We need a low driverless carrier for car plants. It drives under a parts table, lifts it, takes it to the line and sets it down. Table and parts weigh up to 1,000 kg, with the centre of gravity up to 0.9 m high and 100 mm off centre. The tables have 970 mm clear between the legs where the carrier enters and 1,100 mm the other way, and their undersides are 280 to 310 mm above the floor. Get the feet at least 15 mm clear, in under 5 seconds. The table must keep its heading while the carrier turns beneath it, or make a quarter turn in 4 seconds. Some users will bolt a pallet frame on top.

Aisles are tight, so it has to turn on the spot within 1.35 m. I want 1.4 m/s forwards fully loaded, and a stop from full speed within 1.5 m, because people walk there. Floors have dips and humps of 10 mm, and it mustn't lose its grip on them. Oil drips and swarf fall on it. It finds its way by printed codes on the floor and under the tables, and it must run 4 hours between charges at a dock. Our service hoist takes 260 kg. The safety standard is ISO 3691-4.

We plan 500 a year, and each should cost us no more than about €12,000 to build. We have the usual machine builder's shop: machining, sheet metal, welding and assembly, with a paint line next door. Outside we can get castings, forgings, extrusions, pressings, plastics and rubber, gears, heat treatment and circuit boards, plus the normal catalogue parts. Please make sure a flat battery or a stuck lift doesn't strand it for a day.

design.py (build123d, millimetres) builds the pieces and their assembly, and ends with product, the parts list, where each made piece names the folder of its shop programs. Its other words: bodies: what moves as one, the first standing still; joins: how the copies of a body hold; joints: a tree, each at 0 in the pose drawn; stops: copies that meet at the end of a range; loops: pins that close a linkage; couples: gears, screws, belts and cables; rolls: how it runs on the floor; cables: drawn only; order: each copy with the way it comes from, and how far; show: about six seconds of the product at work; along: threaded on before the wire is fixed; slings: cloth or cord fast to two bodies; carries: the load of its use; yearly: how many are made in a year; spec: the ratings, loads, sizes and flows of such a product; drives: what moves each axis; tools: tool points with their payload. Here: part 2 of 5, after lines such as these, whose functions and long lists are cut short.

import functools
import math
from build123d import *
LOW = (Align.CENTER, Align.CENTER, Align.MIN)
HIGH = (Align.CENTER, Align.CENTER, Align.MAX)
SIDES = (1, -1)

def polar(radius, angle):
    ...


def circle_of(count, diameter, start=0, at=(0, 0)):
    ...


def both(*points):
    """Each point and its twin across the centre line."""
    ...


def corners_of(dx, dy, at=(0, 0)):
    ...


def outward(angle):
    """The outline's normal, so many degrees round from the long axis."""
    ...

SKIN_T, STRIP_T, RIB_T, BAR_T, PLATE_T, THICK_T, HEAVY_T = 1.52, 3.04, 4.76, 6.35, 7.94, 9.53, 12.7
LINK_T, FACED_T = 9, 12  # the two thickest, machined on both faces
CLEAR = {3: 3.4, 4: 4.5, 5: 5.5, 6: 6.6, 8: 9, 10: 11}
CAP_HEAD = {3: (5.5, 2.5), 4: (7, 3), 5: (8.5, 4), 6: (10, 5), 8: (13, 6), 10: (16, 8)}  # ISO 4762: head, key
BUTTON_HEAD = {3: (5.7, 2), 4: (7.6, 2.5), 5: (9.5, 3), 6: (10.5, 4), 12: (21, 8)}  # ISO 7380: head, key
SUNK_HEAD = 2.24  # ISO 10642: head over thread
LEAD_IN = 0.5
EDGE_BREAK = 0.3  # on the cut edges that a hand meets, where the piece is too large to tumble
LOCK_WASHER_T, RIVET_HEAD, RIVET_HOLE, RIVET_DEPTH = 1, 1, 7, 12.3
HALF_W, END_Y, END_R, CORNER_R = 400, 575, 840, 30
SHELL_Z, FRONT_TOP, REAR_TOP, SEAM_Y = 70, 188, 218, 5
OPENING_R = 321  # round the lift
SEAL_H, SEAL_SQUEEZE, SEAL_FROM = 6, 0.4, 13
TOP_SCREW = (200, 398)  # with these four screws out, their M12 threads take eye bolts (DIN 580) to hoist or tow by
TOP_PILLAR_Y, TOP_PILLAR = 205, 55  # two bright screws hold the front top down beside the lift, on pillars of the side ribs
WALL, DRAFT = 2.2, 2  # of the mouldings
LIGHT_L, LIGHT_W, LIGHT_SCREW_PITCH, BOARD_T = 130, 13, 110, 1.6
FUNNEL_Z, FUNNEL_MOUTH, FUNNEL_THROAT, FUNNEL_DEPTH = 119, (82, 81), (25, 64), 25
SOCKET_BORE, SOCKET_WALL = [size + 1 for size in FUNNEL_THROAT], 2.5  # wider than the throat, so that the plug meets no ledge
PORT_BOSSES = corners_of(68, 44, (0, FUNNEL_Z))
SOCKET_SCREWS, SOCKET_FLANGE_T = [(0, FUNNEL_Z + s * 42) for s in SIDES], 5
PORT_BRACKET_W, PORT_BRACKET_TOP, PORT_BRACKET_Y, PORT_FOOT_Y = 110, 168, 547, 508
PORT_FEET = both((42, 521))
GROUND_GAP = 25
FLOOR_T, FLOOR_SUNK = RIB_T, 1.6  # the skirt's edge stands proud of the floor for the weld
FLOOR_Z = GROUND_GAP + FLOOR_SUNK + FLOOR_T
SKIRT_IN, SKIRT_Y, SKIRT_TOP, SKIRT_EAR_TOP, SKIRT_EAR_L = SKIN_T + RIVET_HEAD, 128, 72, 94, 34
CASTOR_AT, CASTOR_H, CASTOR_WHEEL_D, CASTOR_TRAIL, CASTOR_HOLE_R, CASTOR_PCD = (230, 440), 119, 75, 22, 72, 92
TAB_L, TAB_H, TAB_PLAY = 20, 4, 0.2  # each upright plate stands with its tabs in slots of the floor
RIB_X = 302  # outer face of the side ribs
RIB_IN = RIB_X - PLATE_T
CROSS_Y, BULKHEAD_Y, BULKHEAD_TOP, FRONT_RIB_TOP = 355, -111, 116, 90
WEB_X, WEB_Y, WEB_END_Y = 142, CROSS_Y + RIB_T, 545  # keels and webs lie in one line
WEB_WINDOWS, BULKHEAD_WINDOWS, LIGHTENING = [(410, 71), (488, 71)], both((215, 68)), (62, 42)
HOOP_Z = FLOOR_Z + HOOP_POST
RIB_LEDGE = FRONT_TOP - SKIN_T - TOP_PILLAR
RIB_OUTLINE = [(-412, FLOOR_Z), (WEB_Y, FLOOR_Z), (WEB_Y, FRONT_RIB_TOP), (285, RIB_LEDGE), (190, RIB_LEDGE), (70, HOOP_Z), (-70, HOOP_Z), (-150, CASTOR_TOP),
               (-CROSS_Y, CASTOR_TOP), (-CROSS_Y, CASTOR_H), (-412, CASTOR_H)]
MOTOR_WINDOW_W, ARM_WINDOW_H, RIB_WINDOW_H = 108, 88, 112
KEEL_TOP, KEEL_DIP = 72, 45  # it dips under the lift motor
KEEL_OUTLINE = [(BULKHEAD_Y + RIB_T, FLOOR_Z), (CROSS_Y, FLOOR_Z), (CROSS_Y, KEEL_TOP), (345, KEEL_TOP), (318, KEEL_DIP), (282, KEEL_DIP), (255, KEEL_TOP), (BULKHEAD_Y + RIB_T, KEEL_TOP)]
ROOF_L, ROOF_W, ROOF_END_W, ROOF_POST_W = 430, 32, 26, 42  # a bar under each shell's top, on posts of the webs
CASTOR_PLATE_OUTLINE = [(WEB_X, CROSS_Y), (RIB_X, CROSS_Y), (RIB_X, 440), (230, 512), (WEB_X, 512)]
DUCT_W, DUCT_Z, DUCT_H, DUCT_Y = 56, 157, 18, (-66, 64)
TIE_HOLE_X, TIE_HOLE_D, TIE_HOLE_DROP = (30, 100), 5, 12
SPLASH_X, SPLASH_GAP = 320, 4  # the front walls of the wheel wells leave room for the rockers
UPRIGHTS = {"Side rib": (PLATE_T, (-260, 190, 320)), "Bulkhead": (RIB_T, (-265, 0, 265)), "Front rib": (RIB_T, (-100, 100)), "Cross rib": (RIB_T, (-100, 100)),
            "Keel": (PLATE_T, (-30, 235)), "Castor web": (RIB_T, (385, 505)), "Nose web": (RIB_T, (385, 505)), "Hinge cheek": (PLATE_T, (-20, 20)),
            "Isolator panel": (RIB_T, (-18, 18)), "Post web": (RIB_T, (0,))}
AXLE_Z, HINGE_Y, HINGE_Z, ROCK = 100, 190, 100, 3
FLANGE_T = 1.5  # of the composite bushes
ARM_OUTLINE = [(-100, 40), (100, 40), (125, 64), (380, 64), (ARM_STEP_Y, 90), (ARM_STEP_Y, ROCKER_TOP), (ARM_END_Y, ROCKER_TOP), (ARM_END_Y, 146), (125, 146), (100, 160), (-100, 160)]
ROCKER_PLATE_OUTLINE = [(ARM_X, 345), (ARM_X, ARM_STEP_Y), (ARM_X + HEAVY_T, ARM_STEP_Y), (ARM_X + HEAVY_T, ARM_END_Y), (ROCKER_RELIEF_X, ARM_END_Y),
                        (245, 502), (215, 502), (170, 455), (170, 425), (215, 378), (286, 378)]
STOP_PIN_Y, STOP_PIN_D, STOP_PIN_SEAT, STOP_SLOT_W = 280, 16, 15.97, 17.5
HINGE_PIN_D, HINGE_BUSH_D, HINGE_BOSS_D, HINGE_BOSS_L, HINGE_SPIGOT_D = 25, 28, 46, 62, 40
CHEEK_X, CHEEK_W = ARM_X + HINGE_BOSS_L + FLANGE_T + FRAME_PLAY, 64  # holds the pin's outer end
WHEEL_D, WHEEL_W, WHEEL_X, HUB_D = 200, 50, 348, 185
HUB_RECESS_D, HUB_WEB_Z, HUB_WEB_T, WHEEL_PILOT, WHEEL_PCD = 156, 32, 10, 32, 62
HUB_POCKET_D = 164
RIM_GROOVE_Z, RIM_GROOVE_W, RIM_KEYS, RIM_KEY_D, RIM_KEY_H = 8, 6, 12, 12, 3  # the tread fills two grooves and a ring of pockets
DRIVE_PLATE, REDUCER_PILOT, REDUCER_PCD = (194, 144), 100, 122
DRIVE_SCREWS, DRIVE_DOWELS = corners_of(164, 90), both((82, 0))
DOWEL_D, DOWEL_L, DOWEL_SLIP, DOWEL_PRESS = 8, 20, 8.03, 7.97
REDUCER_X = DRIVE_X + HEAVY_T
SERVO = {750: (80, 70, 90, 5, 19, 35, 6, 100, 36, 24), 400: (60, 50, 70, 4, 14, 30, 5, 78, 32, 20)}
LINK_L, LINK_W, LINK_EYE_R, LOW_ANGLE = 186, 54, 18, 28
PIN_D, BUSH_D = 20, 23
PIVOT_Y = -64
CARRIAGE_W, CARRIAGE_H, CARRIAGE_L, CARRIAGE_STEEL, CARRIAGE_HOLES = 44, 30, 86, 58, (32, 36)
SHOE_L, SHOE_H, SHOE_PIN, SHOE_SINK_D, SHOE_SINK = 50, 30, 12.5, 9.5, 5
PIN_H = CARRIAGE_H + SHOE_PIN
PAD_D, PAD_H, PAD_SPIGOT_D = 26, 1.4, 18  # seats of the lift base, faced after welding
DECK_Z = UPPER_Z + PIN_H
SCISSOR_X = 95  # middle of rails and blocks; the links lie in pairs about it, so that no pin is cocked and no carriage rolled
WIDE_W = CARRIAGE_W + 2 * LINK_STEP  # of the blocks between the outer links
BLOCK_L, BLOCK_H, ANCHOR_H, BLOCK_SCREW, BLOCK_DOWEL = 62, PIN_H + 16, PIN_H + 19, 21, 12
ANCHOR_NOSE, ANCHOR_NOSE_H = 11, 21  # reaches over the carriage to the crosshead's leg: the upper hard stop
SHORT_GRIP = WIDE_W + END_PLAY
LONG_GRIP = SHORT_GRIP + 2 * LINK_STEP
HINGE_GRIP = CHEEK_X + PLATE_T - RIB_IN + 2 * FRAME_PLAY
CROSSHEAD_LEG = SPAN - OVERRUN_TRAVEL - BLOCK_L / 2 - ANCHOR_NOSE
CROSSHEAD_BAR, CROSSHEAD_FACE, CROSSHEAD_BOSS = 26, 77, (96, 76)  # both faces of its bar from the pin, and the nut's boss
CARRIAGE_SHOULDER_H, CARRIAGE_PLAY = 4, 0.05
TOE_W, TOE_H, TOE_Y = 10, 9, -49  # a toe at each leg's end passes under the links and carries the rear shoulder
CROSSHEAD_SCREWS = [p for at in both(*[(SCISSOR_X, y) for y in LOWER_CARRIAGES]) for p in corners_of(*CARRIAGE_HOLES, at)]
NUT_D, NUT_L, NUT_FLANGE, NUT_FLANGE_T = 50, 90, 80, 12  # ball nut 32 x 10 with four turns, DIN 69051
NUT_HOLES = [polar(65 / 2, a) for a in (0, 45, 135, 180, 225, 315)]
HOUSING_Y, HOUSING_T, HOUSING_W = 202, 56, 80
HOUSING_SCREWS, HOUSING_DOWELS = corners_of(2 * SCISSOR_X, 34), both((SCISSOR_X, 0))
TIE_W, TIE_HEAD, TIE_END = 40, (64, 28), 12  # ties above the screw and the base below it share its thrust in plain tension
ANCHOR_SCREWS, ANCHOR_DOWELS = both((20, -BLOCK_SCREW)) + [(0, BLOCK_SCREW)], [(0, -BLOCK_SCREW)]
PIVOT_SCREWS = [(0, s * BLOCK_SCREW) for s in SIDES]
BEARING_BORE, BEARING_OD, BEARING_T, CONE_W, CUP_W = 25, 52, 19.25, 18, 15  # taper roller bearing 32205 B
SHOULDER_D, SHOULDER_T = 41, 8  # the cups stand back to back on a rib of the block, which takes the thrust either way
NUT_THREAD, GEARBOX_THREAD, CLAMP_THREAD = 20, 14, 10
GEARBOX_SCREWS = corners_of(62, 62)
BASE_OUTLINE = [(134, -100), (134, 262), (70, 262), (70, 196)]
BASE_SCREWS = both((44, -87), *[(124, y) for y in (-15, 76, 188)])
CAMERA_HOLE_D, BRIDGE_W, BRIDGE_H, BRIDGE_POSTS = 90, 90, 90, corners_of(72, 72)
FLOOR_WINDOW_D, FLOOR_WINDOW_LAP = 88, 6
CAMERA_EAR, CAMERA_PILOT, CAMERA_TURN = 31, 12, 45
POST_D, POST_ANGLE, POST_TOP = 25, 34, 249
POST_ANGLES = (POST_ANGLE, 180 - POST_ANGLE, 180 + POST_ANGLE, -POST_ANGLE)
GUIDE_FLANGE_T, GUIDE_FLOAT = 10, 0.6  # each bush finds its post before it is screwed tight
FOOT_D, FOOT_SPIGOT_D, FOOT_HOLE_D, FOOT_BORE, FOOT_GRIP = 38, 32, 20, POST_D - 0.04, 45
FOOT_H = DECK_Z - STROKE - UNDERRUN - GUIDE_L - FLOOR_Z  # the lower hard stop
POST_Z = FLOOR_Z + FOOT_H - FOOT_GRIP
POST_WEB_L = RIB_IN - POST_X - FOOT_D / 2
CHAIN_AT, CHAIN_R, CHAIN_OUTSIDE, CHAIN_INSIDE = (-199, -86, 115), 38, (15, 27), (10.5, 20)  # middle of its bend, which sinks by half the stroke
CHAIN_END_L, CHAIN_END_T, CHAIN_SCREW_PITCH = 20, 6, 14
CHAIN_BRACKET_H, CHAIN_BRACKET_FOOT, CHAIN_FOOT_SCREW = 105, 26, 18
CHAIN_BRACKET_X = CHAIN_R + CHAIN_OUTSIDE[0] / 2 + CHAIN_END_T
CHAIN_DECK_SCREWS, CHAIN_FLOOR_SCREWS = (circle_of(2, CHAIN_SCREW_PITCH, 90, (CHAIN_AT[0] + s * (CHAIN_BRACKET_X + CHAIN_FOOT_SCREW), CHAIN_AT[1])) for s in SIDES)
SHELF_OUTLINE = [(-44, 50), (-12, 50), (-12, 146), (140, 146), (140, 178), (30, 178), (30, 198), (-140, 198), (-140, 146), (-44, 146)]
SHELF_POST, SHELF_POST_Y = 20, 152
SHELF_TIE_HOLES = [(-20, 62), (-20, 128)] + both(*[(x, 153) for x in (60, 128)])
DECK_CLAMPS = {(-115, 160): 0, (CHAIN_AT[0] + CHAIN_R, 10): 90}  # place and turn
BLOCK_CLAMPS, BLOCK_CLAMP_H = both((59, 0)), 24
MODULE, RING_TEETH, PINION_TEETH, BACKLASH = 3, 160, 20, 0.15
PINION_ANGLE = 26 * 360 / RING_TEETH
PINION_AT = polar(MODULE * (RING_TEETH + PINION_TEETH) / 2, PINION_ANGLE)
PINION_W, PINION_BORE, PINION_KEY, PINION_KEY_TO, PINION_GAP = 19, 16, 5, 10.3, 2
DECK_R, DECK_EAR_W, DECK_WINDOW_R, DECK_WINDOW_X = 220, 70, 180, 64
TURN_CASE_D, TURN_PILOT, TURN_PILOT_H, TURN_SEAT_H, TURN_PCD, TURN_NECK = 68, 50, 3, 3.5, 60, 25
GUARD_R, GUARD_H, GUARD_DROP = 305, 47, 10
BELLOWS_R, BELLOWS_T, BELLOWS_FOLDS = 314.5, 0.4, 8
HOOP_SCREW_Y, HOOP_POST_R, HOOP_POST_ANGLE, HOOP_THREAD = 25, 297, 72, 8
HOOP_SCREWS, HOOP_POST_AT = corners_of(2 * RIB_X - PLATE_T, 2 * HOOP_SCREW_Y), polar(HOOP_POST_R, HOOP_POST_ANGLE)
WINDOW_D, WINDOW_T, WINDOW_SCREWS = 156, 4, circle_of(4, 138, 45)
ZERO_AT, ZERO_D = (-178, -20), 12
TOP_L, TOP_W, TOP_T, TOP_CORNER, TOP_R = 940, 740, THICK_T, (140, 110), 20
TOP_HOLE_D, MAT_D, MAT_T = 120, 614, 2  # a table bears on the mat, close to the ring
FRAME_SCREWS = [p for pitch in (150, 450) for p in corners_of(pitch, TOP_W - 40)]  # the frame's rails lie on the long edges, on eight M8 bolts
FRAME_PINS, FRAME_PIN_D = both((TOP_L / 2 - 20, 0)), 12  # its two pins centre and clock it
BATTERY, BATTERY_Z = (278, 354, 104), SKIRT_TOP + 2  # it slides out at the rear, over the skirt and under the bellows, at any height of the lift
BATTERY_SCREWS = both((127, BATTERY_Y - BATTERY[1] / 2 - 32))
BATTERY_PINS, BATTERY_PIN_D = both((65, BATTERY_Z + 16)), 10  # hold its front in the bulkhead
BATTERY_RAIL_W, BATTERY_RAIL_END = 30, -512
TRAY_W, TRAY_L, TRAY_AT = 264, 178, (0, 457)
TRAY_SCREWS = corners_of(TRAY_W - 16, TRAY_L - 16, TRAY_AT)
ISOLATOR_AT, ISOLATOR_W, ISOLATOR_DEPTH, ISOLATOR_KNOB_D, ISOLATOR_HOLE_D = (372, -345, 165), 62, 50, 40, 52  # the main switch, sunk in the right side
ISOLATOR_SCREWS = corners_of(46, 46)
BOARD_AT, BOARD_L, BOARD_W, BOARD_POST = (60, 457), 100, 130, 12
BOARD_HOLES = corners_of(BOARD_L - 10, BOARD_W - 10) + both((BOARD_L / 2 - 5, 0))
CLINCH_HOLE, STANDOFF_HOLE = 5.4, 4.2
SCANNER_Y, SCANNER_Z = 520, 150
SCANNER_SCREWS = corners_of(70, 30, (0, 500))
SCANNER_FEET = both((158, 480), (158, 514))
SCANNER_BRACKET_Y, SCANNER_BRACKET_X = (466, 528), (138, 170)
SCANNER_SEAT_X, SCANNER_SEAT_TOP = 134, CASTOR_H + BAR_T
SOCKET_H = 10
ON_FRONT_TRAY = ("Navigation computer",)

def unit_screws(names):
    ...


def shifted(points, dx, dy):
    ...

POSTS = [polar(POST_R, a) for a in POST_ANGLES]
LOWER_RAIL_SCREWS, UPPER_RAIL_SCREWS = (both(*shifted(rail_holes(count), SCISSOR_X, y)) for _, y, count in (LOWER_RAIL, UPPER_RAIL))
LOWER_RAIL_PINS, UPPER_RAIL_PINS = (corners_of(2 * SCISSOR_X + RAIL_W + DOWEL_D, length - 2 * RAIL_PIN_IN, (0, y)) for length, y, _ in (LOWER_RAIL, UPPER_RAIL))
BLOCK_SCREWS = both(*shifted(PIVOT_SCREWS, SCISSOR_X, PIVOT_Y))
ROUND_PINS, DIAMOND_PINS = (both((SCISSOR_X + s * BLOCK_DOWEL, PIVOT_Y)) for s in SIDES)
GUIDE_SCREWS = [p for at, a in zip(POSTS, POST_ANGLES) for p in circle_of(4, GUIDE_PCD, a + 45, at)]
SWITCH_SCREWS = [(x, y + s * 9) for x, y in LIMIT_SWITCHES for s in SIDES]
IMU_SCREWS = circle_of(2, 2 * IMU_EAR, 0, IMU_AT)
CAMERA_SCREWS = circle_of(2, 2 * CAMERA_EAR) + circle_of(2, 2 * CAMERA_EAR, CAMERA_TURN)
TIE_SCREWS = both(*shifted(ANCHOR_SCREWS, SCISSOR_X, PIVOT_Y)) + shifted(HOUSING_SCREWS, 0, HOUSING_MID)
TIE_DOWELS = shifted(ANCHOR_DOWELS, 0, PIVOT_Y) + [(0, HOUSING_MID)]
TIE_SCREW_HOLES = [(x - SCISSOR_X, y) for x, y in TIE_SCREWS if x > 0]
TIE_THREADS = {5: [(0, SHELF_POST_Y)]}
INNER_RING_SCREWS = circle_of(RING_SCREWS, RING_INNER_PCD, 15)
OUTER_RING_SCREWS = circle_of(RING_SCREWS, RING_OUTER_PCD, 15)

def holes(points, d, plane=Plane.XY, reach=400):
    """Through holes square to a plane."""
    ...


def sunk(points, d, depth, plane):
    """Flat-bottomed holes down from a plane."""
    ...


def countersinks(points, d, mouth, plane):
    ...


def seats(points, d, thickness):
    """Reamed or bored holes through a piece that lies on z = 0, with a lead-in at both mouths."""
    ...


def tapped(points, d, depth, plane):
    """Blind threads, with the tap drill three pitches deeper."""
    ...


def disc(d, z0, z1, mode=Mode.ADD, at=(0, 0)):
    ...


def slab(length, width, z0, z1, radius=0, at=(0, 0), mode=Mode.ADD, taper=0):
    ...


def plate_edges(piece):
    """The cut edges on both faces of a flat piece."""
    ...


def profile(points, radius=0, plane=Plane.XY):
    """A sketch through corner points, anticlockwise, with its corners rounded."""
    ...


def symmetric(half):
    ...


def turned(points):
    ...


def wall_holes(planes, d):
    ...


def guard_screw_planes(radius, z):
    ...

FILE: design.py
def upright(name, outline):
    """A plate of the frame with its tabs."""
    thickness, tabs = UPRIGHTS[name]
    extrude(profile(outline), amount=thickness, dir=(0, 0, 1))
    for u in tabs:
        slab(TAB_L, 2 * TAB_H, 0, thickness, 1, at=(u, FLOOR_Z))


RIB_THREADS = [Plane((*spot, PLATE_T / 2), z_dir=(0, 1, 0)) for spot in both((HOOP_SCREW_Y, HOOP_Z)) + [(TOP_PILLAR_Y, RIB_LEDGE)]]


def make_side_rib():
    lever = STOP_PIN_Y - HINGE_Y
    swing = ROCK - math.degrees((STOP_SLOT_W - STOP_PIN_D) / 2 / lever)
    with BuildPart() as rib:
        upright("Side rib", RIB_OUTLINE)
        with BuildSketch():
            SlotArc(Edge.make_three_point_arc(*[Vector(HINGE_Y, HINGE_Z) + Vector(*polar(lever, a)) for a in (-swing, 0, swing)]), STOP_SLOT_W)
        extrude(amount=PLATE_T, both=True, mode=Mode.SUBTRACT)
        slab(MOTOR_WINDOW_W, RIB_WINDOW_H, 0, PLATE_T, 32, at=(0, AXLE_Z), mode=Mode.SUBTRACT)
        for y in (-215, -300):
            slab(60, 44, 0, PLATE_T, 20, at=(y, 76), mode=Mode.SUBTRACT)
        holes([(HINGE_Y, HINGE_Z)], HINGE_PIN_D)
        for plane in RIB_THREADS:
            tapped([(0, 0)], 4, HOOP_THREAD, plane)
    return rib.part


def make_hinge_cheek():
    with BuildPart() as cheek:
        upright("Hinge cheek", symmetric([(CHEEK_W / 2, FLOOR_Z), (HINGE_PIN_D, HINGE_Z + HINGE_PIN_D / 2), (HINGE_PIN_D / 2, HINGE_Z + HINGE_PIN_D)]))
        holes([(0, HINGE_Z)], HINGE_PIN_D)
    return cheek.part


def lighten(windows):
    for spot in windows:
        slab(*LIGHTENING, 0, RIB_T, 15, at=spot, mode=Mode.SUBTRACT)


def tie_holes(top):
    holes(both(*[(x, top - TIE_HOLE_DROP) for x in TIE_HOLE_X]), TIE_HOLE_D)


def make_front_rib():  # low enough for the lift motor to pass over it
    with BuildPart() as rib:
        upright("Front rib", symmetric([(RIB_IN, FLOOR_Z), (RIB_IN, FRONT_RIB_TOP)]))
        tie_holes(FRONT_RIB_TOP - 6)
    return rib.part


def make_cross_rib():  # notched for the battery and its rails
    with BuildPart() as rib:
        upright("Cross rib", symmetric([(RIB_IN, FLOOR_Z), (RIB_IN, CASTOR_H), (WEB_X, CASTOR_H), (WEB_X, BATTERY_Z - BAR_T)]))
        tie_holes(BATTERY_Z - BAR_T - 8)
    return rib.part


def make_bulkhead():
    with BuildPart() as bulkhead:
        upright("Bulkhead", symmetric([(RIB_IN, FLOOR_Z), (RIB_IN, BULKHEAD_TOP)]))
        holes(BATTERY_PINS, BATTERY_PIN_D + 0.6)
        tie_holes(BULKHEAD_TOP)
        lighten(BULKHEAD_WINDOWS)
        for spot in both((WEB_X - BATTERY_RAIL_W / 2, BATTERY_Z - BAR_T / 2)):
            slab(TAB_L + TAB_PLAY, BAR_T + TAB_PLAY, 0, RIB_T, at=spot, mode=Mode.SUBTRACT)
    return bulkhead.part


def make_keel():  # carries the lift's load to the bulkhead and the front rib
    with BuildPart() as keel:
        upright("Keel", KEEL_OUTLINE)
    return keel.part


def end_web(name, shell_top):
    """A web beside a castor, with a forked post for the roof bar."""
    seat = shell_top - SKIN_T - HEAVY_T
    upright(name, [(WEB_Y, FLOOR_Z), (WEB_END_Y, FLOOR_Z), (WEB_END_Y - 15, CASTOR_H), (WEB_Y, CASTOR_H)])
    slab(ROOF_POST_W, seat + TAB_H - CASTOR_H, 0, RIB_T, at=(TOP_SCREW[1], (seat + TAB_H + CASTOR_H) / 2))
    slab(ROOF_END_W + TAB_PLAY, 2 * TAB_H, 0, RIB_T, at=(TOP_SCREW[1], seat + TAB_H), mode=Mode.SUBTRACT)


def make_castor_web():
    with BuildPart() as web:
        end_web("Castor web", REAR_TOP)
        lighten(WEB_WINDOWS)
    return web.part


def make_nose_web():
    with BuildPart() as web:
        end_web("Nose web", FRONT_TOP)
        slab(2 * (TOP_SCREW[1] - WEB_Y) - ROOF_POST_W, 2 * (CASTOR_H - FRONT_RIB_TOP), 0, RIB_T, at=(WEB_Y, CASTOR_H), mode=Mode.SUBTRACT)  # the lift motor's way out
        slab(TAB_L, 2 * TAB_H, 0, RIB_T, 1, at=(sum(SCANNER_BRACKET_Y) / 2, CASTOR_H))
    return web.part


def make_scanner_seat():
    (y0, y1), edge = SCANNER_BRACKET_Y, SCANNER_BRACKET_X[1]
    with BuildPart() as seat:
        slab(edge - SCANNER_SEAT_X, y1 - y0, 0, BAR_T, 4, at=((edge + SCANNER_SEAT_X) / 2, (y0 + y1) / 2))
        slab(RIB_T + TAB_PLAY, TAB_L + TAB_PLAY, 0, BAR_T, at=(WEB_X + RIB_T / 2, (y0 + y1) / 2), mode=Mode.SUBTRACT)
        holes(SCANNER_FEET[:2], 6)
    return seat.part


def make_roof_bar():  # bears a foot on the shell, and the eye bolts
    with BuildPart() as bar:
        slab(ROOF_L, ROOF_END_W, 0, HEAVY_T, 6)
        slab(2 * WEB_X - TAB_PLAY, ROOF_W, 0, HEAVY_T)
        holes(both((TOP_SCREW[0], 0)), 12)
    return bar.part


def castor_holes():
    holes(circle_of(4, CASTOR_PCD, 0, CASTOR_AT), CLEAR[10])
    holes([CASTOR_AT], 40)


def make_castor_plate():  # its notch fits the web's post
    with BuildPart() as plate:
        extrude(profile(CASTOR_PLATE_OUTLINE), amount=PLATE_T)
        slab(2 * RIB_T, ROOF_POST_W + TAB_PLAY, 0, PLATE_T, at=(WEB_X, TOP_SCREW[1]), mode=Mode.SUBTRACT)
        castor_holes()
    return plate.part


BATTERY_RAIL_THREADS = [(0, BATTERY_SCREWS[0][1])]


def make_battery_rail():
    with BuildPart() as rail:
        slab(BATTERY_RAIL_W, BULKHEAD_Y - BATTERY_RAIL_END, 0, BAR_T, at=(0, (BULKHEAD_Y + BATTERY_RAIL_END) / 2))
        slab(TAB_L, 2 * RIB_T, 0, BAR_T, 1, at=(0, BULKHEAD_Y))
        holes(BATTERY_RAIL_THREADS, 6)
    return rail.part


def make_isolator_panel():
    with BuildPart() as panel:
        upright("Isolator panel", symmetric([(ISOLATOR_W / 2, FLOOR_Z), (ISOLATOR_W / 2, ISOLATOR_AT[2] + ISOLATOR_W / 2)]))
        holes([(0, ISOLATOR_AT[2])], ISOLATOR_KNOB_D + 1)
        holes(shifted(ISOLATOR_SCREWS, 0, ISOLATOR_AT[2]), CLEAR[4] + 0.3)
    return panel.part


def splash_wall(inner, shell_top):
    """Closes one end of a wheel well; it lies against the cut edges of floor and skirt."""
    with BuildPart() as wall:
        slab(HALF_W - SKIRT_IN - inner, shell_top - SPLASH_GAP - GROUND_GAP, 0, SKIN_T, 2, at=((HALF_W - SKIRT_IN + inner) / 2, (shell_top - SPLASH_GAP + GROUND_GAP) / 2))
    return wall.part


def make_front_splash_wall():
    return splash_wall(SPLASH_X, FRONT_TOP)


def make_rear_splash_wall():
    return splash_wall(RIB_X, REAR_TOP)


def make_floor_window():  # keeps the floor's dirt from the lower camera and the lift
    with BuildPart() as window:
        disc(FLOOR_WINDOW_D, 0, WINDOW_T)
    return window.part


def make_frame_arm():
    with BuildPart() as arm:
        extrude(profile(ARM_OUTLINE), amount=HEAVY_T)
        slab(MOTOR_WINDOW_W, ARM_WINDOW_H, 0, HEAVY_T, 10, at=(0, AXLE_Z), mode=Mode.SUBTRACT)
        holes([(HINGE_Y, HINGE_Z)], HINGE_SPIGOT_D + TAB_PLAY)
        seats([(STOP_PIN_Y, HINGE_Z)], STOP_PIN_SEAT, HEAVY_T)
        seats(shifted(DRIVE_DOWELS, 0, AXLE_Z), DOWEL_PRESS, HEAVY_T)
        holes(shifted(DRIVE_SCREWS, 0, AXLE_Z), 10)
    return arm.part


def make_hinge_boss():
    with BuildPart() as boss:
        disc(HINGE_SPIGOT_D, 0, HEAVY_T)
        disc(HINGE_BOSS_D, HEAVY_T, HINGE_BOSS_L)
        chamfer(boss.edges().group_by(Axis.Z)[0], 1)
        seats(CENTRE, HINGE_BUSH_D, HINGE_BOSS_L)
    return boss.part


def make_rocker_plate():
    with BuildPart() as plate:
        extrude(profile(ROCKER_PLATE_OUTLINE), amount=HEAVY_T, dir=(0, 0, 1))
        castor_holes()
    return plate.part


def folded(points, thickness, z0, z1):
    """A sheet whose middle runs through the points, bent to an inside radius of one thickness."""
    with BuildSketch(Plane.XY.offset(z0), mode=Mode.PRIVATE) as section:
        with BuildLine():
            FilletPolyline(*points, radius=1.5 * thickness)
        trace(line_width=thickness)
    extrude(section.sketch, amount=z1 - z0, dir=(0, 0, 1))


SCANNER_FOLD = symmetric([(SCANNER_BRACKET_X[1], SCANNER_SEAT_TOP + STRIP_T / 2), (SCANNER_BRACKET_X[0], SCANNER_SEAT_TOP + STRIP_T / 2), (SCANNER_BRACKET_X[0], SCANNER_Z - WALL - STRIP_T / 2)])
PORT_FOLD = [(PORT_FOOT_Y, FLOOR_Z + STRIP_T / 2), (PORT_BRACKET_Y - STRIP_T / 2, FLOOR_Z + STRIP_T / 2), (PORT_BRACKET_Y - STRIP_T / 2, PORT_BRACKET_TOP)]
DUCT_FOLD = symmetric([((DUCT_W - SKIN_T) / 2, DUCT_H), ((DUCT_W - SKIN_T) / 2, SKIN_T / 2)])


def make_cable_duct():
    with BuildPart() as duct:
        folded(DUCT_FOLD, SKIN_T, *DUCT_Y)
        holes(both(*[(10, y) for y in range(DUCT_Y[0] + 15, DUCT_Y[1], 50)]), TIE_HOLE_D, Plane.XZ)
    return duct.part


def make_scanner_bracket():
    with BuildPart() as bracket:
        folded(SCANNER_FOLD, STRIP_T, *SCANNER_BRACKET_Y)
        holes(SCANNER_FEET, CLEAR[6] + 0.4, Plane.XZ)
        holes(SCANNER_SCREWS, CLEAR[5], Plane.XZ)
    return bracket.part


def make_port_bracket():
    upright = Plane((PORT_BRACKET_Y, 0, 0), x_dir=(0, 0, -1), z_dir=(1, 0, 0))
    with BuildPart() as bracket:
        folded(PORT_FOLD, STRIP_T, -PORT_BRACKET_W / 2, PORT_BRACKET_W / 2)
        holes([(y, x) for x, y in PORT_FEET], CLEAR[6], Plane.XZ)
        holes(PORT_BOSSES, CLEAR[3], upright)
        holes(SOCKET_SCREWS, 3, upright)
        with Locations(upright), Locations((0, FUNNEL_Z)):
            Box(*[size + 2 * SOCKET_WALL + 0.5 for size in SOCKET_BORE], 10, mode=Mode.SUBTRACT)
    return bracket.part


def make_front_tray():
    with BuildPart() as tray:
        slab(TRAY_W, TRAY_L, 0, STRIP_T, 5, at=TRAY_AT)
        holes(TRAY_SCREWS, CLEAR[5])
        holes(unit_screws(ON_FRONT_TRAY), CLINCH_HOLE)
        holes(shifted(BOARD_HOLES, *BOARD_AT), STANDOFF_HOLE)
    return tray.part


def make_control_board():
    with BuildPart() as board:
        slab(BOARD_L, BOARD_W, 0, BOARD_T)
        holes(BOARD_HOLES, 3.2)
    return board.part


def make_light_board():
    with BuildPart() as board:
        slab(LIGHT_L, LIGHT_W, 0, BOARD_T)
        holes(both((LIGHT_SCREW_PITCH / 2, 0)), 3.2)
    return board.part


# ---------------------------------------------------------------- drive units

def make_drive_plate():
    with BuildPart() as plate:
        slab(*DRIVE_PLATE, 0, HEAVY_T, 20)
        seats([(0, 0)], REDUCER_PILOT, HEAVY_T)
        seats(DRIVE_DOWELS, DOWEL_SLIP, HEAVY_T)
        holes(DRIVE_SCREWS, CLEAR[10])
        holes(circle_of(6, REDUCER_PCD), 8)
    return plate.part


RIM_KEY_PLANES = [Plane((x, y, WHEEL_W / 2), z_dir=(x, y, 0)) for x, y in circle_of(RIM_KEYS, HUB_D, 15)]


def tread_keys(mode):
    """What locks the tread to the rim, sideways and against turning."""
    inner, outer = HUB_D / 2 - RIM_KEY_H, HUB_D / 2 + 1
    for z in (RIM_GROOVE_Z, WHEEL_W - RIM_GROOVE_Z - RIM_GROOVE_W):
        revolve(profile([(inner, z), (outer, z), (outer, z + RIM_GROOVE_W), (inner, z + RIM_GROOVE_W)], plane=Plane.XZ), Axis.Z, mode=mode)
    with Locations(*RIM_KEY_PLANES):
        Cylinder(RIM_KEY_D / 2, 2 * RIM_KEY_H, mode=mode)


def make_wheel_hub():
    with BuildPart() as hub:
        disc(HUB_D, 0, WHEEL_W)
        disc(HUB_POCKET_D, 0, HUB_WEB_Z, Mode.SUBTRACT)
        disc(HUB_RECESS_D, HUB_WEB_Z + HUB_WEB_T, WHEEL_W, Mode.SUBTRACT)
        holes([(0, 0)], WHEEL_PILOT)
        rims = hub.edges().filter_by(GeomType.CIRCLE).group_by(Axis.Z)
        chamfer([rims[k].sort_by(SortBy.RADIUS)[0] for k in (0, 1, -1)], 1)
        holes(circle_of(6, WHEEL_PCD), CLEAR[8])
        tread_keys(Mode.SUBTRACT)
    return hub.part


def make_tyre():
    with BuildPart() as tyre:
        with BuildSketch(Plane.XZ) as section:
            with BuildLine():
                Polyline((WHEEL_D / 2 - 1, 0), (HUB_D / 2, 0), (HUB_D / 2, WHEEL_W), (WHEEL_D / 2 - 1, WHEEL_W))
                ThreePointArc((WHEEL_D / 2 - 1, WHEEL_W), (WHEEL_D / 2, WHEEL_W / 2), (WHEEL_D / 2 - 1, 0))  # crowned tread
            make_face()
            fillet(section.vertices().group_by(Axis.X)[-1], 3)
        revolve(axis=Axis.Z)
        tread_keys(Mode.ADD)
    return tyre.part


# ---------------------------------------------------------------- lift

BASE_THREADS = {3: SWITCH_SCREWS + IMU_SCREWS, 5: LOWER_RAIL_SCREWS + BRIDGE_POSTS, 10: TIE_SCREWS}
BASE_DOWELS, DECK_DOWELS = (ROUND_PINS + DIAMOND_PINS + pins for pins in (LOWER_RAIL_PINS, UPPER_RAIL_PINS))
DECK_THREADS = {4: CHAIN_DECK_SCREWS, 5: UPPER_RAIL_SCREWS + list(DECK_CLAMPS), 8: INNER_RING_SCREWS, 10: BLOCK_SCREWS}
DOWEL_DEPTH = 13
CIRCLIP = {20: (19, 1.2, 4, 2.6, 3.6), 25: (23.9, 1.2, 4.4, 3, 4.2)}  # DIN 471: groove, thickness, lug, back, gap
PIN_HEAD, PIN_TIP, PIN_PLAY, PIN_RELIEF = 3, 4, 0.03, 0.5


def make_base_pad():
    with BuildPart() as pad:
        disc(PAD_SPIGOT_D, -FLOOR_T, 0)
        disc(PAD_D, 0, PAD_H)
        chamfer(pad.edges().group_by(Axis.Z)[0], 1)
        holes(CENTRE, 6)
    return pad.part


def make_lift_base():
    with BuildPart() as base:
        extrude(profile(symmetric(BASE_OUTLINE), 8), amount=FACED_T)
        holes([(0, 0)], CAMERA_HOLE_D)
        slab(132, 100, 0, FACED_T, 15, at=(0, 112), mode=Mode.SUBTRACT)
        holes(BASE_SCREWS, CLEAR[6])
        seats(BASE_DOWELS, DOWEL_PRESS, FACED_T)
        for d, points in BASE_THREADS.items():
            holes(points, d)
    return base.part

def make_thrust_tie():
    start, end = PIVOT_Y - BLOCK_SCREW, max(y for _, y in TIE_SCREW_HOLES)
    with BuildPart() as tie:
        slab(TIE_W, end - start + 2 * TIE_END, 0, PLATE_T, 5, at=(0, (start + end) / 2))
        slab(*TIE_HEAD, 0, PLATE_T, 5, at=(0, start))
        holes(TIE_SCREW_HOLES, CLEAR[10])
        holes(TIE_THREADS[5], 5)
        seats(TIE_DOWELS, DOWEL_PRESS, PLATE_T)
    return tie.part


def make_scissor_link():
    lean = math.degrees(math.asin((LINK_W / 2 - LINK_EYE_R) / (LINK_L / 2)))
    waist = outward(lean) * (LINK_W / 2)
    eye = Vector(LINK_L / 2, 0) + outward(lean) * LINK_EYE_R
    with BuildPart() as link:
        with BuildSketch():
            with BuildLine():
                for s in SIDES:
                    ThreePointArc((-waist.X, s * waist.Y), (0, s * LINK_W / 2), (waist.X, s * waist.Y))
                    ThreePointArc((s * eye.X, eye.Y), (s * (LINK_L / 2 + LINK_EYE_R), 0), (s * eye.X, -eye.Y))
                    for t in SIDES:
                        Line((s * waist.X, t * waist.Y), (s * eye.X, t * eye.Y))
            make_face()
        extrude(amount=LINK_T, dir=(0, 0, 1))
        seats([(k * LINK_L / 2, 0) for k in (-1, 0, 1)], BUSH_D, LINK_T)
    return link.part


def headed_pin(d, grip):
    """The head bears on z = 0; the circlip's groove begins one grip below."""
    groove, clip = CIRCLIP[d][:2]
    with BuildPart() as pin:
        disc(d - PIN_PLAY, -grip - PIN_TIP, 0)
        disc(d + 5, 0, PIN_HEAD)
        chamfer(pin.edges().group_by(Axis.Z)[0], 1)
        with BuildSketch(Plane.XY.offset(-grip)):
            Circle(d)
            Circle(groove / 2, mode=Mode.SUBTRACT)
        extrude(amount=-clip - 0.1, mode=Mode.SUBTRACT)
        with Locations((0, 0, -PIN_RELIEF)):  # run-out for the grinding wheel
            Torus((d - PIN_PLAY) / 2, PIN_RELIEF, mode=Mode.SUBTRACT)
    return pin.part


def make_short_pin():
    return headed_pin(PIN_D, SHORT_GRIP)


def make_long_pin():
    return headed_pin(PIN_D, LONG_GRIP)


def make_hinge_pin():
    return headed_pin(HINGE_PIN_D, HINGE_GRIP)


def sole(depth, middle):
    """The face that a block stands on, so far under its bore."""
    return Plane((0, -depth, middle), x_dir=(1, 0, 0), z_dir=(0, -1, 0))


def dowel_holes(points, plane):
    sunk(points, DOWEL_SLIP, DOWEL_DEPTH, plane)
    sunk(points, DOWEL_D - 0.2, DOWEL_DEPTH + 1, plane)
    countersinks(points, DOWEL_D, DOWEL_D + 2 * LEAD_IN, plane)


def block_holes(width, screws):
    """The holes of a block for the fixed ends of a pair of links."""
    seats([(0, 0)], PIN_D, width)
    holes([(y, x) for x, y in screws], CLEAR[10], sole(PIN_H, width / 2))
    dowel_holes([(0, s * BLOCK_DOWEL) for s in SIDES], sole(PIN_H, width / 2))


def tie_seat(middle):
    """The face that a tie lies on."""
    return Plane((0, ANCHOR_H - PIN_H, middle), x_dir=(1, 0, 0), z_dir=(0, 1, 0))


def make_pivot_block():
    with BuildPart() as block:
        slab(BLOCK_L, BLOCK_H, 0, CARRIAGE_W, 1, at=(0, BLOCK_H / 2 - PIN_H))
        block_holes(CARRIAGE_W, PIVOT_SCREWS)
    return block.part


def make_anchor_block():
    half, top = BLOCK_L / 2, ANCHOR_H - PIN_H
    throat = (half, top - ANCHOR_NOSE_H)
    with BuildPart() as block:
        with BuildSketch() as outline:
            Polygon((-half, -PIN_H), (half, -PIN_H), throat, (half + ANCHOR_NOSE, throat[1]), (half + ANCHOR_NOSE, top), (-half, top), align=None)
            fillet(outline.vertices().sort_by_distance(throat)[1:], 1)
            fillet(outline.vertices().sort_by_distance(throat)[0], 9)
        extrude(amount=WIDE_W)
        block_holes(WIDE_W, ANCHOR_SCREWS)
        dowel_holes([(y, x) for x, y in ANCHOR_DOWELS], tie_seat(WIDE_W / 2))
    return block.part


def make_shoe():  # a block on a size 20 carriage, with the links' pin through it
    bolts = corners_of(*reversed(CARRIAGE_HOLES))
    with BuildPart() as shoe:
        slab(SHOE_L, SHOE_H, 0, WIDE_W, 1, at=(0, SHOE_H / 2 - SHOE_PIN))
        seats([(0, 0)], PIN_D, WIDE_W)
        holes(bolts, CLEAR[5], sole(SHOE_PIN, WIDE_W / 2))
        sunk(bolts, SHOE_SINK_D, SHOE_SINK, sole(SHOE_PIN - SHOE_H + SHOE_SINK, WIDE_W / 2))
    return shoe.part


def crosshead_plan(face, toes=False):
    """A bar with a leg over each rail."""
    inner, outer = SCISSOR_X - CARRIAGE_W / 2, SCISSOR_X + CARRIAGE_W / 2
    end = [(inner, TOE_Y), (inner - TOE_W, TOE_Y), (inner - TOE_W, -CROSSHEAD_LEG)] if toes else [(inner, -CROSSHEAD_LEG)]
    with BuildSketch(mode=Mode.PRIVATE) as outline:
        Polygon(*symmetric([(inner, CROSSHEAD_BAR), *end, (outer, -CROSSHEAD_LEG), (outer, face)]), align=None)
        fillet([v for v in outline.vertices() if abs(abs(v.X) - inner) < 1 and v.Y > TOE_Y - 1], 9)
        fillet(outline.vertices().group_by(Axis.Y)[0], 1)
    return outline.sketch


def make_crosshead():  # one piece, so that its four carriages hold it square
    (width, height), top = CROSSHEAD_BOSS, SHOE_H - SHOE_PIN
    face = Plane((0, CROSSHEAD_FACE, 0), x_dir=(1, 0, 0), z_dir=(0, 1, 0))
    under = -SHOE_PIN - CARRIAGE_SHOULDER_H
    with BuildPart() as head:
        extrude(Pos(0, 0, -SHOE_PIN) * crosshead_plan(CROSSHEAD_FACE), amount=SHOE_H, dir=(0, 0, 1))
        extrude(Pos(0, 0, under) * crosshead_plan(CROSSHEAD_FACE, toes=True), amount=CARRIAGE_SHOULDER_H + TOE_H, dir=(0, 0, 1))
        for seat in both((SCISSOR_X, 0)):
            slab(CARRIAGE_W + 2 * CARRIAGE_PLAY, 2 * CROSSHEAD_FACE, under, -SHOE_PIN, at=seat, mode=Mode.SUBTRACT)
        slab(2 * SCISSOR_X, CROSSHEAD_BAR - TOE_Y, under, -SHOE_PIN, at=(0, (CROSSHEAD_BAR + TOE_Y) / 2), mode=Mode.SUBTRACT)
        lengthwise = head.edges().filter_by(Axis.Y).group_by(Axis.Z)[0].group_by(Axis.X)
        chamfer(lengthwise[0] + lengthwise[-1], LEAD_IN)
        slab(width, CROSSHEAD_FACE - CROSSHEAD_BAR, -height / 2, height / 2, at=(0, (CROSSHEAD_BAR + CROSSHEAD_FACE) / 2))
        holes(CENTRE, NUT_D, face)
        countersinks(CENTRE, NUT_D, NUT_D + 2 * LEAD_IN, face)
        tapped(NUT_HOLES, 8, NUT_THREAD, face)
        holes(CENTRE, PIN_D, Plane.YZ)
        for s in SIDES:
            countersinks(CENTRE, PIN_D, PIN_D + 2 * LEAD_IN, Plane((s * (SCISSOR_X + CARRIAGE_W / 2), 0, 0), z_dir=(s, 0, 0)))
        holes(CROSSHEAD_SCREWS, CLEAR[5])
        sunk(CROSSHEAD_SCREWS, SHOE_SINK_D, SHOE_SINK, Plane.XY.offset(top))
    return head.part


def make_bearing_block():  # a beam that is held only at its ends, between base and ties, so that the thrust doesn't tilt it
    half, tip, seat = HOUSING_W / 2, SCISSOR_X + TIE_W / 2, ANCHOR_H - PIN_H
    with BuildPart() as block:
        with BuildSketch() as outline:
            Polygon(*symmetric([(tip, -PIN_H), (tip, seat), (half, seat), (half, half)]), align=None)
            fillet([v for v in outline.vertices() if abs(v.X) < half + 1 and v.Y < half], 9)
            fillet(outline.vertices().group_by(Axis.Y)[-1], 4)
        extrude(amount=HOUSING_T)
        dowel_holes(HOUSING_DOWELS, tie_seat(HOUSING_T / 2))
        tapped(BLOCK_CLAMPS, 5, CLAMP_THREAD, tie_seat(HOUSING_T / 2))
        holes(CENTRE, SHOULDER_D)
        back = Plane((0, 0, 0), (1, 0, 0), (0, 0, -1))
        for face, depth in ((Plane.XY.offset(HOUSING_T), CUP_W), (back, HOUSING_T - CUP_W - SHOULDER_T)):
            sunk(CENTRE, BEARING_OD, depth, face)
            countersinks(CENTRE, BEARING_OD, BEARING_OD + 2 * LEAD_IN, face)
        tapped(GEARBOX_SCREWS, 6, GEARBOX_THREAD, back)
        holes(HOUSING_SCREWS, CLEAR[10], sole(PIN_H, HOUSING_T / 2))
    return block.part


def make_cable_shelf():
    with BuildPart() as shelf:
        extrude(profile(SHELF_OUTLINE, 6), amount=STRIP_T)
        holes(both((SCISSOR_X, SHELF_POST_Y)), CLEAR[5])
        holes(SHELF_TIE_HOLES, TIE_HOLE_D)
    return shelf.part


CHAIN_FOLD = [(-CHAIN_BRACKET_FOOT, STRIP_T / 2), (-STRIP_T / 2, STRIP_T / 2), (-STRIP_T / 2, CHAIN_BRACKET_H)]
CHAIN_END_SCREWS = circle_of(2, CHAIN_SCREW_PITCH, 90, (CHAIN_BRACKET_H - CHAIN_END_L / 2, 0))


def make_chain_bracket():
    with BuildPart() as bracket:
        folded(CHAIN_FOLD, STRIP_T, -CHAIN_OUTSIDE[1] / 2, CHAIN_OUTSIDE[1] / 2)
        holes(circle_of(2, CHAIN_SCREW_PITCH, 90, (-CHAIN_FOOT_SCREW, 0)), CLEAR[4], Plane.XZ)
        holes(CHAIN_END_SCREWS, CLEAR[4], Plane.YZ)
    return bracket.part


def make_post_web():  # braces a post's foot against side rib or keel
    with BuildPart() as web:
        upright("Post web", symmetric([(POST_WEB_L / 2, FLOOR_Z), (POST_WEB_L / 2, KEEL_TOP)]))
    return web.part


def make_post_foot():  # welded into the floor, then faced and bored with the base's pads
    with BuildPart() as foot:
        disc(FOOT_SPIGOT_D, -FLOOR_T, 0)
        disc(FOOT_D, 0, FOOT_H)
        chamfer(foot.edges().group_by(Axis.Z)[0], 1)
        holes(CENTRE, FOOT_HOLE_D)
        sunk(CENTRE, FOOT_BORE, FOOT_GRIP, Plane.XY.offset(FOOT_H))
        countersinks(CENTRE, FOOT_BORE, FOOT_BORE + 2 * LEAD_IN, Plane.XY.offset(FOOT_H))
    return foot.part


def make_guide_post():
    with BuildPart() as post:
        disc(POST_D, 0, POST_TOP - POST_Z)
        chamfer(post.edges().filter_by(GeomType.CIRCLE), 1)
    return post.part


def make_camera_bridge():
    with BuildPart() as bridge:
        slab(BRIDGE_W, BRIDGE_W, 0, BAR_T, 8)
        holes(BRIDGE_POSTS, CLEAR[5])
        holes(CAMERA_SCREWS, 4)
        seats([(0, 0)], CAMERA_PILOT, BAR_T)  # centres both cameras
    return bridge.part


def make_lift_deck():
    with BuildPart() as deck:
        with BuildSketch() as outline:
            Circle(DECK_R)
            for angle in POST_ANGLES:
                with Locations(Rot(0, 0, angle)):
                    Rectangle(GUARD_R + 5, DECK_EAR_W, align=(Align.MIN, Align.CENTER))
            Polygon((0, 0), polar(400, POST_ANGLE), polar(400, PINION_ANGLE + 9), align=None)  # carries the turning drive
            Circle(GUARD_R - 0.1, mode=Mode.INTERSECT)
            fillet(outline.vertices(), 8)
        extrude(amount=FACED_T)
        with BuildSketch() as windows:
            Circle(DECK_WINDOW_R)
            with Locations(*both((DECK_WINDOW_X + 100, 40))):
                Rectangle(200, 304, mode=Mode.SUBTRACT)
            fillet(windows.vertices(), 10)
        extrude(amount=FACED_T, mode=Mode.SUBTRACT)
        holes(POSTS, POST_D + 3)
        holes(GUIDE_SCREWS, 5 + 2 * GUIDE_FLOAT)
        holes([PINION_AT], TURN_NECK + 3)
        disc(TURN_PILOT, 0, TURN_SEAT_H, Mode.SUBTRACT, PINION_AT)
        holes(circle_of(4, TURN_PCD, PINION_ANGLE + 45, PINION_AT), CLEAR[5])
        countersinks(circle_of(4, TURN_PCD, PINION_ANGLE + 45, PINION_AT), CLEAR[5], SUNK_HEAD * 5, Plane.XY.offset(FACED_T))
        seats(DECK_DOWELS, DOWEL_PRESS, FACED_T)
        holes([ZERO_AT], ZERO_D + 0.3)
        for d, points in DECK_THREADS.items():
            holes(points, d)
        for plane in guard_screw_planes(GUARD_R, FACED_T / 2):
            tapped([(0, 0)], 5, 10, plane)
    return deck.part


# ---------------------------------------------------------------- turntable

def gear(teeth):
    """Involute teeth of 20 degrees, the first centred on +x."""
    pitch = MODULE * teeth / 2
    base, root, tip = pitch * math.cos(math.radians(20)), pitch - 1.25 * MODULE, pitch + MODULE

    def half(r):
        roll = math.acos(min(base / r, 1))
        return math.degrees((math.pi * MODULE / 2 - BACKLASH) / (2 * pitch) + math.tan(math.radians(20)) - math.radians(20) - math.tan(roll) + roll)

    start = max(base, root)
    with BuildSketch(mode=Mode.PRIVATE) as wheel:
        edges = []
        for k in range(teeth):
            mid = 360 * k / teeth
            for s in SIDES:
                edges.append(Edge.make_three_point_arc(*[polar(r, mid + s * half(r)) for r in (start, pitch, tip)]))
                if root < start:
                    edges.append(Edge.make_line(polar(root, mid + s * half(start)), polar(start, mid + s * half(start))))
            edges.append(Edge.make_three_point_arc(*[polar(tip, mid + t * half(tip)) for t in (-1, 0, 1)]))
            edges.append(Edge.make_three_point_arc(*[polar(root, mid + a) for a in (half(start), 180 / teeth, 360 / teeth - half(start))]))
        make_face(edges)
    return wheel.sketch


def make_pinion():
    with BuildPart() as pinion:
        extrude(gear(PINION_TEETH), amount=PINION_W, dir=(0, 0, 1))
        seats([(0, 0)], PINION_BORE, PINION_W)
        slab(PINION_KEY_TO, PINION_KEY, 0, PINION_W, at=(PINION_KEY_TO / 2, 0), mode=Mode.SUBTRACT)  # keyway, DIN 6885
    return pinion.part


GUARD_SEAM = 0.2  # degrees left open for the seam's weld


def make_guard_ring():
    with BuildPart() as ring:
        with BuildSketch(Plane.XZ):
            with Locations((GUARD_R, 0)):
                Rectangle(SKIN_T, GUARD_H, align=(Align.MIN, Align.MIN))
        revolve(axis=Axis.Z, revolution_arc=360 - GUARD_SEAM)
        wall_holes(guard_screw_planes(GUARD_R, GUARD_DROP + FACED_T / 2), CLEAR[5])
    return ring.part


def make_bellows_hoop():
    with BuildPart() as hoop:
        with BuildSketch():
            Circle(BELLOWS_R)
            Circle(GUARD_R + SKIN_T, mode=Mode.SUBTRACT)
            with PolarLocations(RIB_X + 10, 2):
                RectangleRounded(46, 2 * HOOP_SCREW_Y + 18, 5)
            with PolarLocations(HOOP_POST_R + 11, 1, HOOP_POST_ANGLE):
                RectangleRounded(40, 20, 5)
            Circle(BELLOWS_R, mode=Mode.INTERSECT)
        extrude(amount=BAR_T)
        holes(HOOP_SCREWS, CLEAR[4] + 0.5)
        holes([HOOP_POST_AT], CLEAR[6] + 0.5)
    return hoop.part


def make_top_plate():
    (x, y), (cut_x, cut_y) = (TOP_L / 2, TOP_W / 2), TOP_CORNER
    with BuildPart() as plate:
        extrude(profile(symmetric([(x - cut_x, -y), (x, cut_y - y), (x, y - cut_y), (x - cut_x, y)]), TOP_R), amount=TOP_T)
        holes([(0, 0)], TOP_HOLE_D)
        holes([ZERO_AT], 2 * ZERO_D)  # the zero switch finds this hole
        holes(FRAME_SCREWS, 8)
        chamfer(plate_edges(plate), EDGE_BREAK)
        seats(FRAME_PINS, FRAME_PIN_D, TOP_T)
        holes(WINDOW_SCREWS, 4)
        holes(OUTER_RING_SCREWS, CLEAR[8])
        countersinks(OUTER_RING_SCREWS, CLEAR[8], SUNK_HEAD * 8, Plane.XY.offset(TOP_T))
    return plate.part


def make_camera_window():  # keeps fingers and dirt out of the lift
    with BuildPart() as window:
        disc(WINDOW_D, 0, WINDOW_T)
        holes(WINDOW_SCREWS, CLEAR[4])
    return window.part


def make_grip_mat():
    with BuildPart() as mat:
        disc(MAT_D, 0, MAT_T)
        holes([(0, 0)], TOP_HOLE_D + 6)
        holes(OUTER_RING_SCREWS, 20)
    return mat.part


# ---------------------------------------------------------------- bought: fasteners

def hex_socket(key, top, depth):
    with BuildSketch(Plane.XY.offset(top), mode=Mode.PRIVATE) as socket:
        RegularPolygon(key / 2, 6, major_radius=False)
    extrude(socket.sketch, amount=-depth, mode=Mode.SUBTRACT)


@functools.cache
def make_screw(standard, d, length):
    tip = min(0.12 * d, 0.6)
    shank = [(0, -length), (d / 2 - tip, -length), (d / 2, tip - length)]
    with BuildPart() as screw:
        if standard == "ISO4762":
            head, key = CAP_HEAD[d]
            turned(shank + [(d / 2, 0), (head / 2, 0), (head / 2, 0.9 * d), (head / 2 - 0.08 * d, d), (0, d)])
            hex_socket(key, d, 0.55 * d)
        elif standard == "ISO7380":
            head, key = BUTTON_HEAD[d]
            turned(shank + [(d / 2, 0), (head / 2, 0), (head / 2, 0.08 * d), (0.45 * head, 0.22 * d), (0.6 * key + 0.1, 0.55 * d), (0, 0.55 * d)])
            hex_socket(key, 0.55 * d, 0.35 * d)
        elif standard == "ISO10642":
            turned(shank + [(d / 2, (1 - SUNK_HEAD) * d / 2), (SUNK_HEAD * d / 2, 0), (0, 0)])
            hex_socket({5: 3, 8: 5}[d], 0, 0.44 * d)
        else:
            turned([(0, -length), (0.3, -length), (d / 2, 0.8 * d - length), (d / 2, 0), (2.75, 0), (2.75, 1.4), (1.8, 2.4), (0, 2.4)])
            slab(3, 0.7, 1.1, 3, mode=Mode.SUBTRACT)
            slab(0.7, 3, 1.1, 3, mode=Mode.SUBTRACT)
    return screw.part


def make_washer(bore, outside, thickness):
    with BuildPart() as washer:
        disc(outside, 0, thickness)
        holes([(0, 0)], bore)
    return washer.part


def make_dowel(d, length):
    with BuildPart() as dowel:
        disc(d, 0, length)
        chamfer(dowel.edges().filter_by(GeomType.CIRCLE), LEAD_IN)
    return dowel.part


def make_diamond_pin():
    """A dowel whose free end bears only on two lands, across the line to its round partner."""
    with BuildPart() as pin:
        add(make_dowel(DOWEL_D, DOWEL_L))
        with BuildSketch(Plane.XY.offset(DOWEL_L)):
            Circle(DOWEL_D)
            Polygon((3, 0), (0, 6), (-3, 0), (0, -6), mode=Mode.SUBTRACT)
        extrude(amount=1 - DOWEL_L / 2, mode=Mode.SUBTRACT)
    return pin.part


def make_circlip(d):
    groove, thickness, lug, back, gap = CIRCLIP[d]
    inner, eye = groove / 2, gap / 2 + 2
    with BuildPart() as clip:
        with BuildSketch() as flat:
            with Locations((0, 0.2 * back)):
                Circle(inner + 0.8 * back)
            with Locations(*both((eye, -0.6 * inner))):
                Rectangle(4, inner + lug, align=(Align.CENTER, Align.MAX))
            Circle(inner + lug, mode=Mode.INTERSECT)
            Circle(inner, mode=Mode.SUBTRACT)
            Rectangle(gap, inner + 2 * lug, align=(Align.CENTER, Align.MAX), mode=Mode.SUBTRACT)
            fillet(flat.vertices(), 0.15 * back)
            with Locations(*both((eye, -math.sqrt((inner + lug - 2) ** 2 - eye**2)))):
                Circle(1, mode=Mode.SUBTRACT)  # for the pliers
        extrude(amount=thickness)
    return clip.part


def make_bush(bore, length):
    with BuildPart() as bush:
        disc(bore + 2 * FLANGE_T, FLANGE_T - length, 0)
        disc(bore + 10, 0, FLANGE_T)
        chamfer(bush.edges().group_by(Axis.Z)[0], 0.4)
        holes([(0, 0)], bore)
    return bush.part


def make_pillar(d, flats, length, stud=7.5):
    with BuildPart() as pillar:
        with BuildSketch():
            RegularPolygon(flats / 2, 6, major_radius=False)
        extrude(amount=length)
        disc(d, -stud, 0)
        sunk([(0, 0)], d, 14, Plane.XY.offset(length))
    return pillar.part


def make_clinch_nut():
    with BuildPart() as nut:
        disc(7.9, 0, 2)
        disc(CLINCH_HOLE, -0.9, 0)
        holes([(0, 0)], 4)
    return nut.part


def make_hex_nut(d, flats, height, collar=0):
    with BuildPart() as nut:
        with BuildSketch():
            RegularPolygon(flats / 2, 6, major_radius=False)
        extrude(amount=height)
        if collar:
            disc(flats - 1, height, height + collar)
        holes([(0, 0)], d)
    return nut.part


def make_rivet_nut():  # as set, without its fold
    with BuildPart() as nut:
        disc(10, 0, RIVET_HEAD)
        disc(RIVET_HOLE, -RIVET_DEPTH, 0)
        holes([(0, 0)], 5)
        disc(5.6, 5.5 - RIVET_DEPTH, RIVET_HEAD, Mode.SUBTRACT)
    return nut.part


def make_edge_guard():
    with BuildPart() as guard:
        slab(260, RIB_T + 3, -10, 1.5)
        fillet(guard.edges().filter_by(Axis.X).group_by(Axis.Z)[-1], 2)
        slab(260, RIB_T - 0.2, -10, 0, mode=Mode.SUBTRACT)
    return guard.part


def make_cable_clamp(height):
    with BuildPart() as clamp:
        disc(5, -7.5, 0)
        disc(10, 0, height - 7)
        slab(10, 28, height - 7, height + 7, 2)
        slab(10, 20, height - 3.7, height + 3.7, mode=Mode.SUBTRACT)
    return clamp.part


# Heights of the chain's two ends over the middle of its bend: at the deck, and at the floor
CHAIN_ENDS = {1: DECK_Z - CHAIN_BRACKET_H + CHAIN_END_L - CHAIN_AT[2], -1: FLOOR_Z + CHAIN_BRACKET_H - CHAIN_AT[2]}


def chain_seat(side):
    return Plane((side * CHAIN_BRACKET_X, 0, CHAIN_ENDS[side] - CHAIN_END_L / 2), x_dir=(0, 1, 0), z_dir=(side, 0, 0))


def make_chain_run(side):  # the links, which roll from one run into the other, are drawn as two smooth lengths
    with BuildPart() as run:
        with BuildSketch(mode=Mode.PRIVATE) as link:
            with Locations((side * CHAIN_R, 0)):
                RectangleRounded(*CHAIN_OUTSIDE, 1)
                Rectangle(*CHAIN_INSIDE, mode=Mode.SUBTRACT)
        extrude(link.sketch, amount=CHAIN_ENDS[side])
        if side < 0:
            revolve(link.sketch, -Axis.Y, 180)
        with Locations(chain_seat(side)):
            Box(CHAIN_OUTSIDE[1] - 2, CHAIN_END_L, CHAIN_END_T, align=HIGH)
        sunk(circle_of(2, CHAIN_SCREW_PITCH), 4, CHAIN_END_T + 1.5, chain_seat(side))
    return run.part


def make_gutter_seal():  # drawn as squeezed: it is 9 deep when free, and the collar presses it in by 28%
    depth = OPENING_R + SEAL_SQUEEZE - BELLOWS_R
    with BuildPart() as seal:
        with BuildSketch(Plane.XZ.rotated((0, 0, SEAL_FROM))) as section:
            with Locations((BELLOWS_R, 0)):
                Rectangle(depth, SEAL_H, align=(Align.MIN, Align.MIN))
            fillet(section.vertices().group_by(Axis.X)[-1], 2.5)
        revolve(axis=Axis.Z, revolution_arc=180 - 2 * SEAL_FROM)
    return seal.part


def make_bellows():
    cuff, foot = GUARD_R + SKIN_T + 0.03, HOOP_Z + BAR_T
    flanks = 2 * BELLOWS_FOLDS - 1
    folds = [((cuff + 1, BELLOWS_R - BELLOWS_T)[k % 2], DECK_Z - BELLOWS_T - k * (DECK_Z - foot - 2 * BELLOWS_T) / flanks) for k in range(flanks + 1)]
    inside = [(cuff, DECK_Z), (cuff, DECK_Z - GUARD_DROP), (cuff + BELLOWS_T, DECK_Z - GUARD_DROP), (cuff + BELLOWS_T, DECK_Z - BELLOWS_T), *folds,
              (cuff, foot + BELLOWS_T), (cuff, foot), (BELLOWS_R, foot)]
    with BuildPart() as bellows:
        turned(inside + [(r + BELLOWS_T, z) for r, z in reversed(folds)] + [(folds[0][0] + BELLOWS_T, DECK_Z)])
    return bellows.part


def make_slotted_nut(d, outside, height, slots):
    with BuildPart() as nut:
        disc(outside, 0, height)
        holes([(0, 0)], d)
        with PolarLocations(outside / 2, slots):
            Box(outside / 10, outside / 8, 3 * height, mode=Mode.SUBTRACT)
    return nut.part


def make_grommet(hole, wall, lip):
    with BuildPart() as grommet:
        disc(hole, 0, wall)
        disc(hole + 2 * lip, -lip, 0)
        disc(hole + 2 * lip, wall, wall + lip)
        holes([(0, 0)], hole - 2 * lip)
    return grommet.part


# ---------------------------------------------------------------- bought: drives and guides

def keyed(d, key, z0, z1, mode=Mode.ADD):
    """A shaft with its parallel key, or the bore that takes them."""
    disc(d, z0, z1, mode)
    slab(key, key, z0, z1, at=(d / 2 - 0.1 * key, 0), mode=mode)


def octagon(flats, z0, z1):
    with BuildSketch(Plane.XY.offset(z0), mode=Mode.PRIVATE) as section:
        RegularPolygon(flats / 2, 8, major_radius=False, rotation=22.5)
    extrude(section.sketch, amount=z1 - z0)


def plug(plane, d=14):
    """A round socket with its plug."""
    with Locations(plane):
        Cylinder(d / 2 - 1.5, SOCKET_H, align=LOW)
        with Locations((0, 0, 2)):
            Cylinder(d / 2, SOCKET_H - 4, align=LOW)


def servo_sockets(watts):
    """Power and brake, then encoder."""
    frame, *_, stator, brake, encoder = SERVO[watts]
    return [Plane((frame / 2, 0, -z), z_dir=(1, 0, 0)) for z in (stator - 14, stator + brake + encoder / 2)]


def make_servo_stator(watts):
    frame, spigot, pcd, screw, shaft, _, _, stator, _, _ = SERVO[watts]
    with BuildPart() as case:
        slab(frame, frame, -8, 0, 6)
        octagon(frame, -stator, -8)
        disc(spigot - 0.04, 0, 3)
        holes(circle_of(4, pcd, 45), CLEAR[screw])
        holes([(0, 0)], shaft + 1.1)
        disc(frame / 2 + 1, 15 - stator, -20, Mode.SUBTRACT)
        plug(servo_sockets(watts)[0], 16)
    return case.part


def make_servo_rotor(watts):
    frame, _, _, _, shaft, shaft_l, key, stator, brake, _ = SERVO[watts]
    with BuildPart() as rotor:
        disc(shaft + 1, -stator, 5)
        keyed(shaft, key, 5, shaft_l)
        disc(frame / 2, 15.1 - stator, -20.1)
        disc(10, -stator - brake - 8, -stator)
        disc(0.7 * frame, -stator - 10, -stator - 6)  # brake disc
    return rotor.part


def make_servo_brake(watts):
    frame, *_, stator, length, _ = SERVO[watts]
    with BuildPart() as brake:
        octagon(frame, -stator - length, -stator)
        holes([(0, 0)], 11)
        disc(0.7 * frame + 2, -stator - 10.2, -stator - 5.8, Mode.SUBTRACT)
        disc(frame / 3, -stator - 1, -stator, Mode.SUBTRACT)
    return brake.part


def make_servo_encoder(watts):
    frame, *_, stator, brake, length = SERVO[watts]
    with BuildPart() as encoder:
        octagon(frame, -stator - brake - length, -stator - brake)
        chamfer(encoder.edges().group_by(Axis.Z)[0], 3)
        disc(12, -stator - brake - 9, -stator - brake, Mode.SUBTRACT)
        plug(servo_sockets(watts)[1], 12)
    return encoder.part


REDUCER_FACE = WHEEL_X + HUB_WEB_Z - REDUCER_X  # its output flange, over the drive plate
REDUCER_FLANGE_T = 10
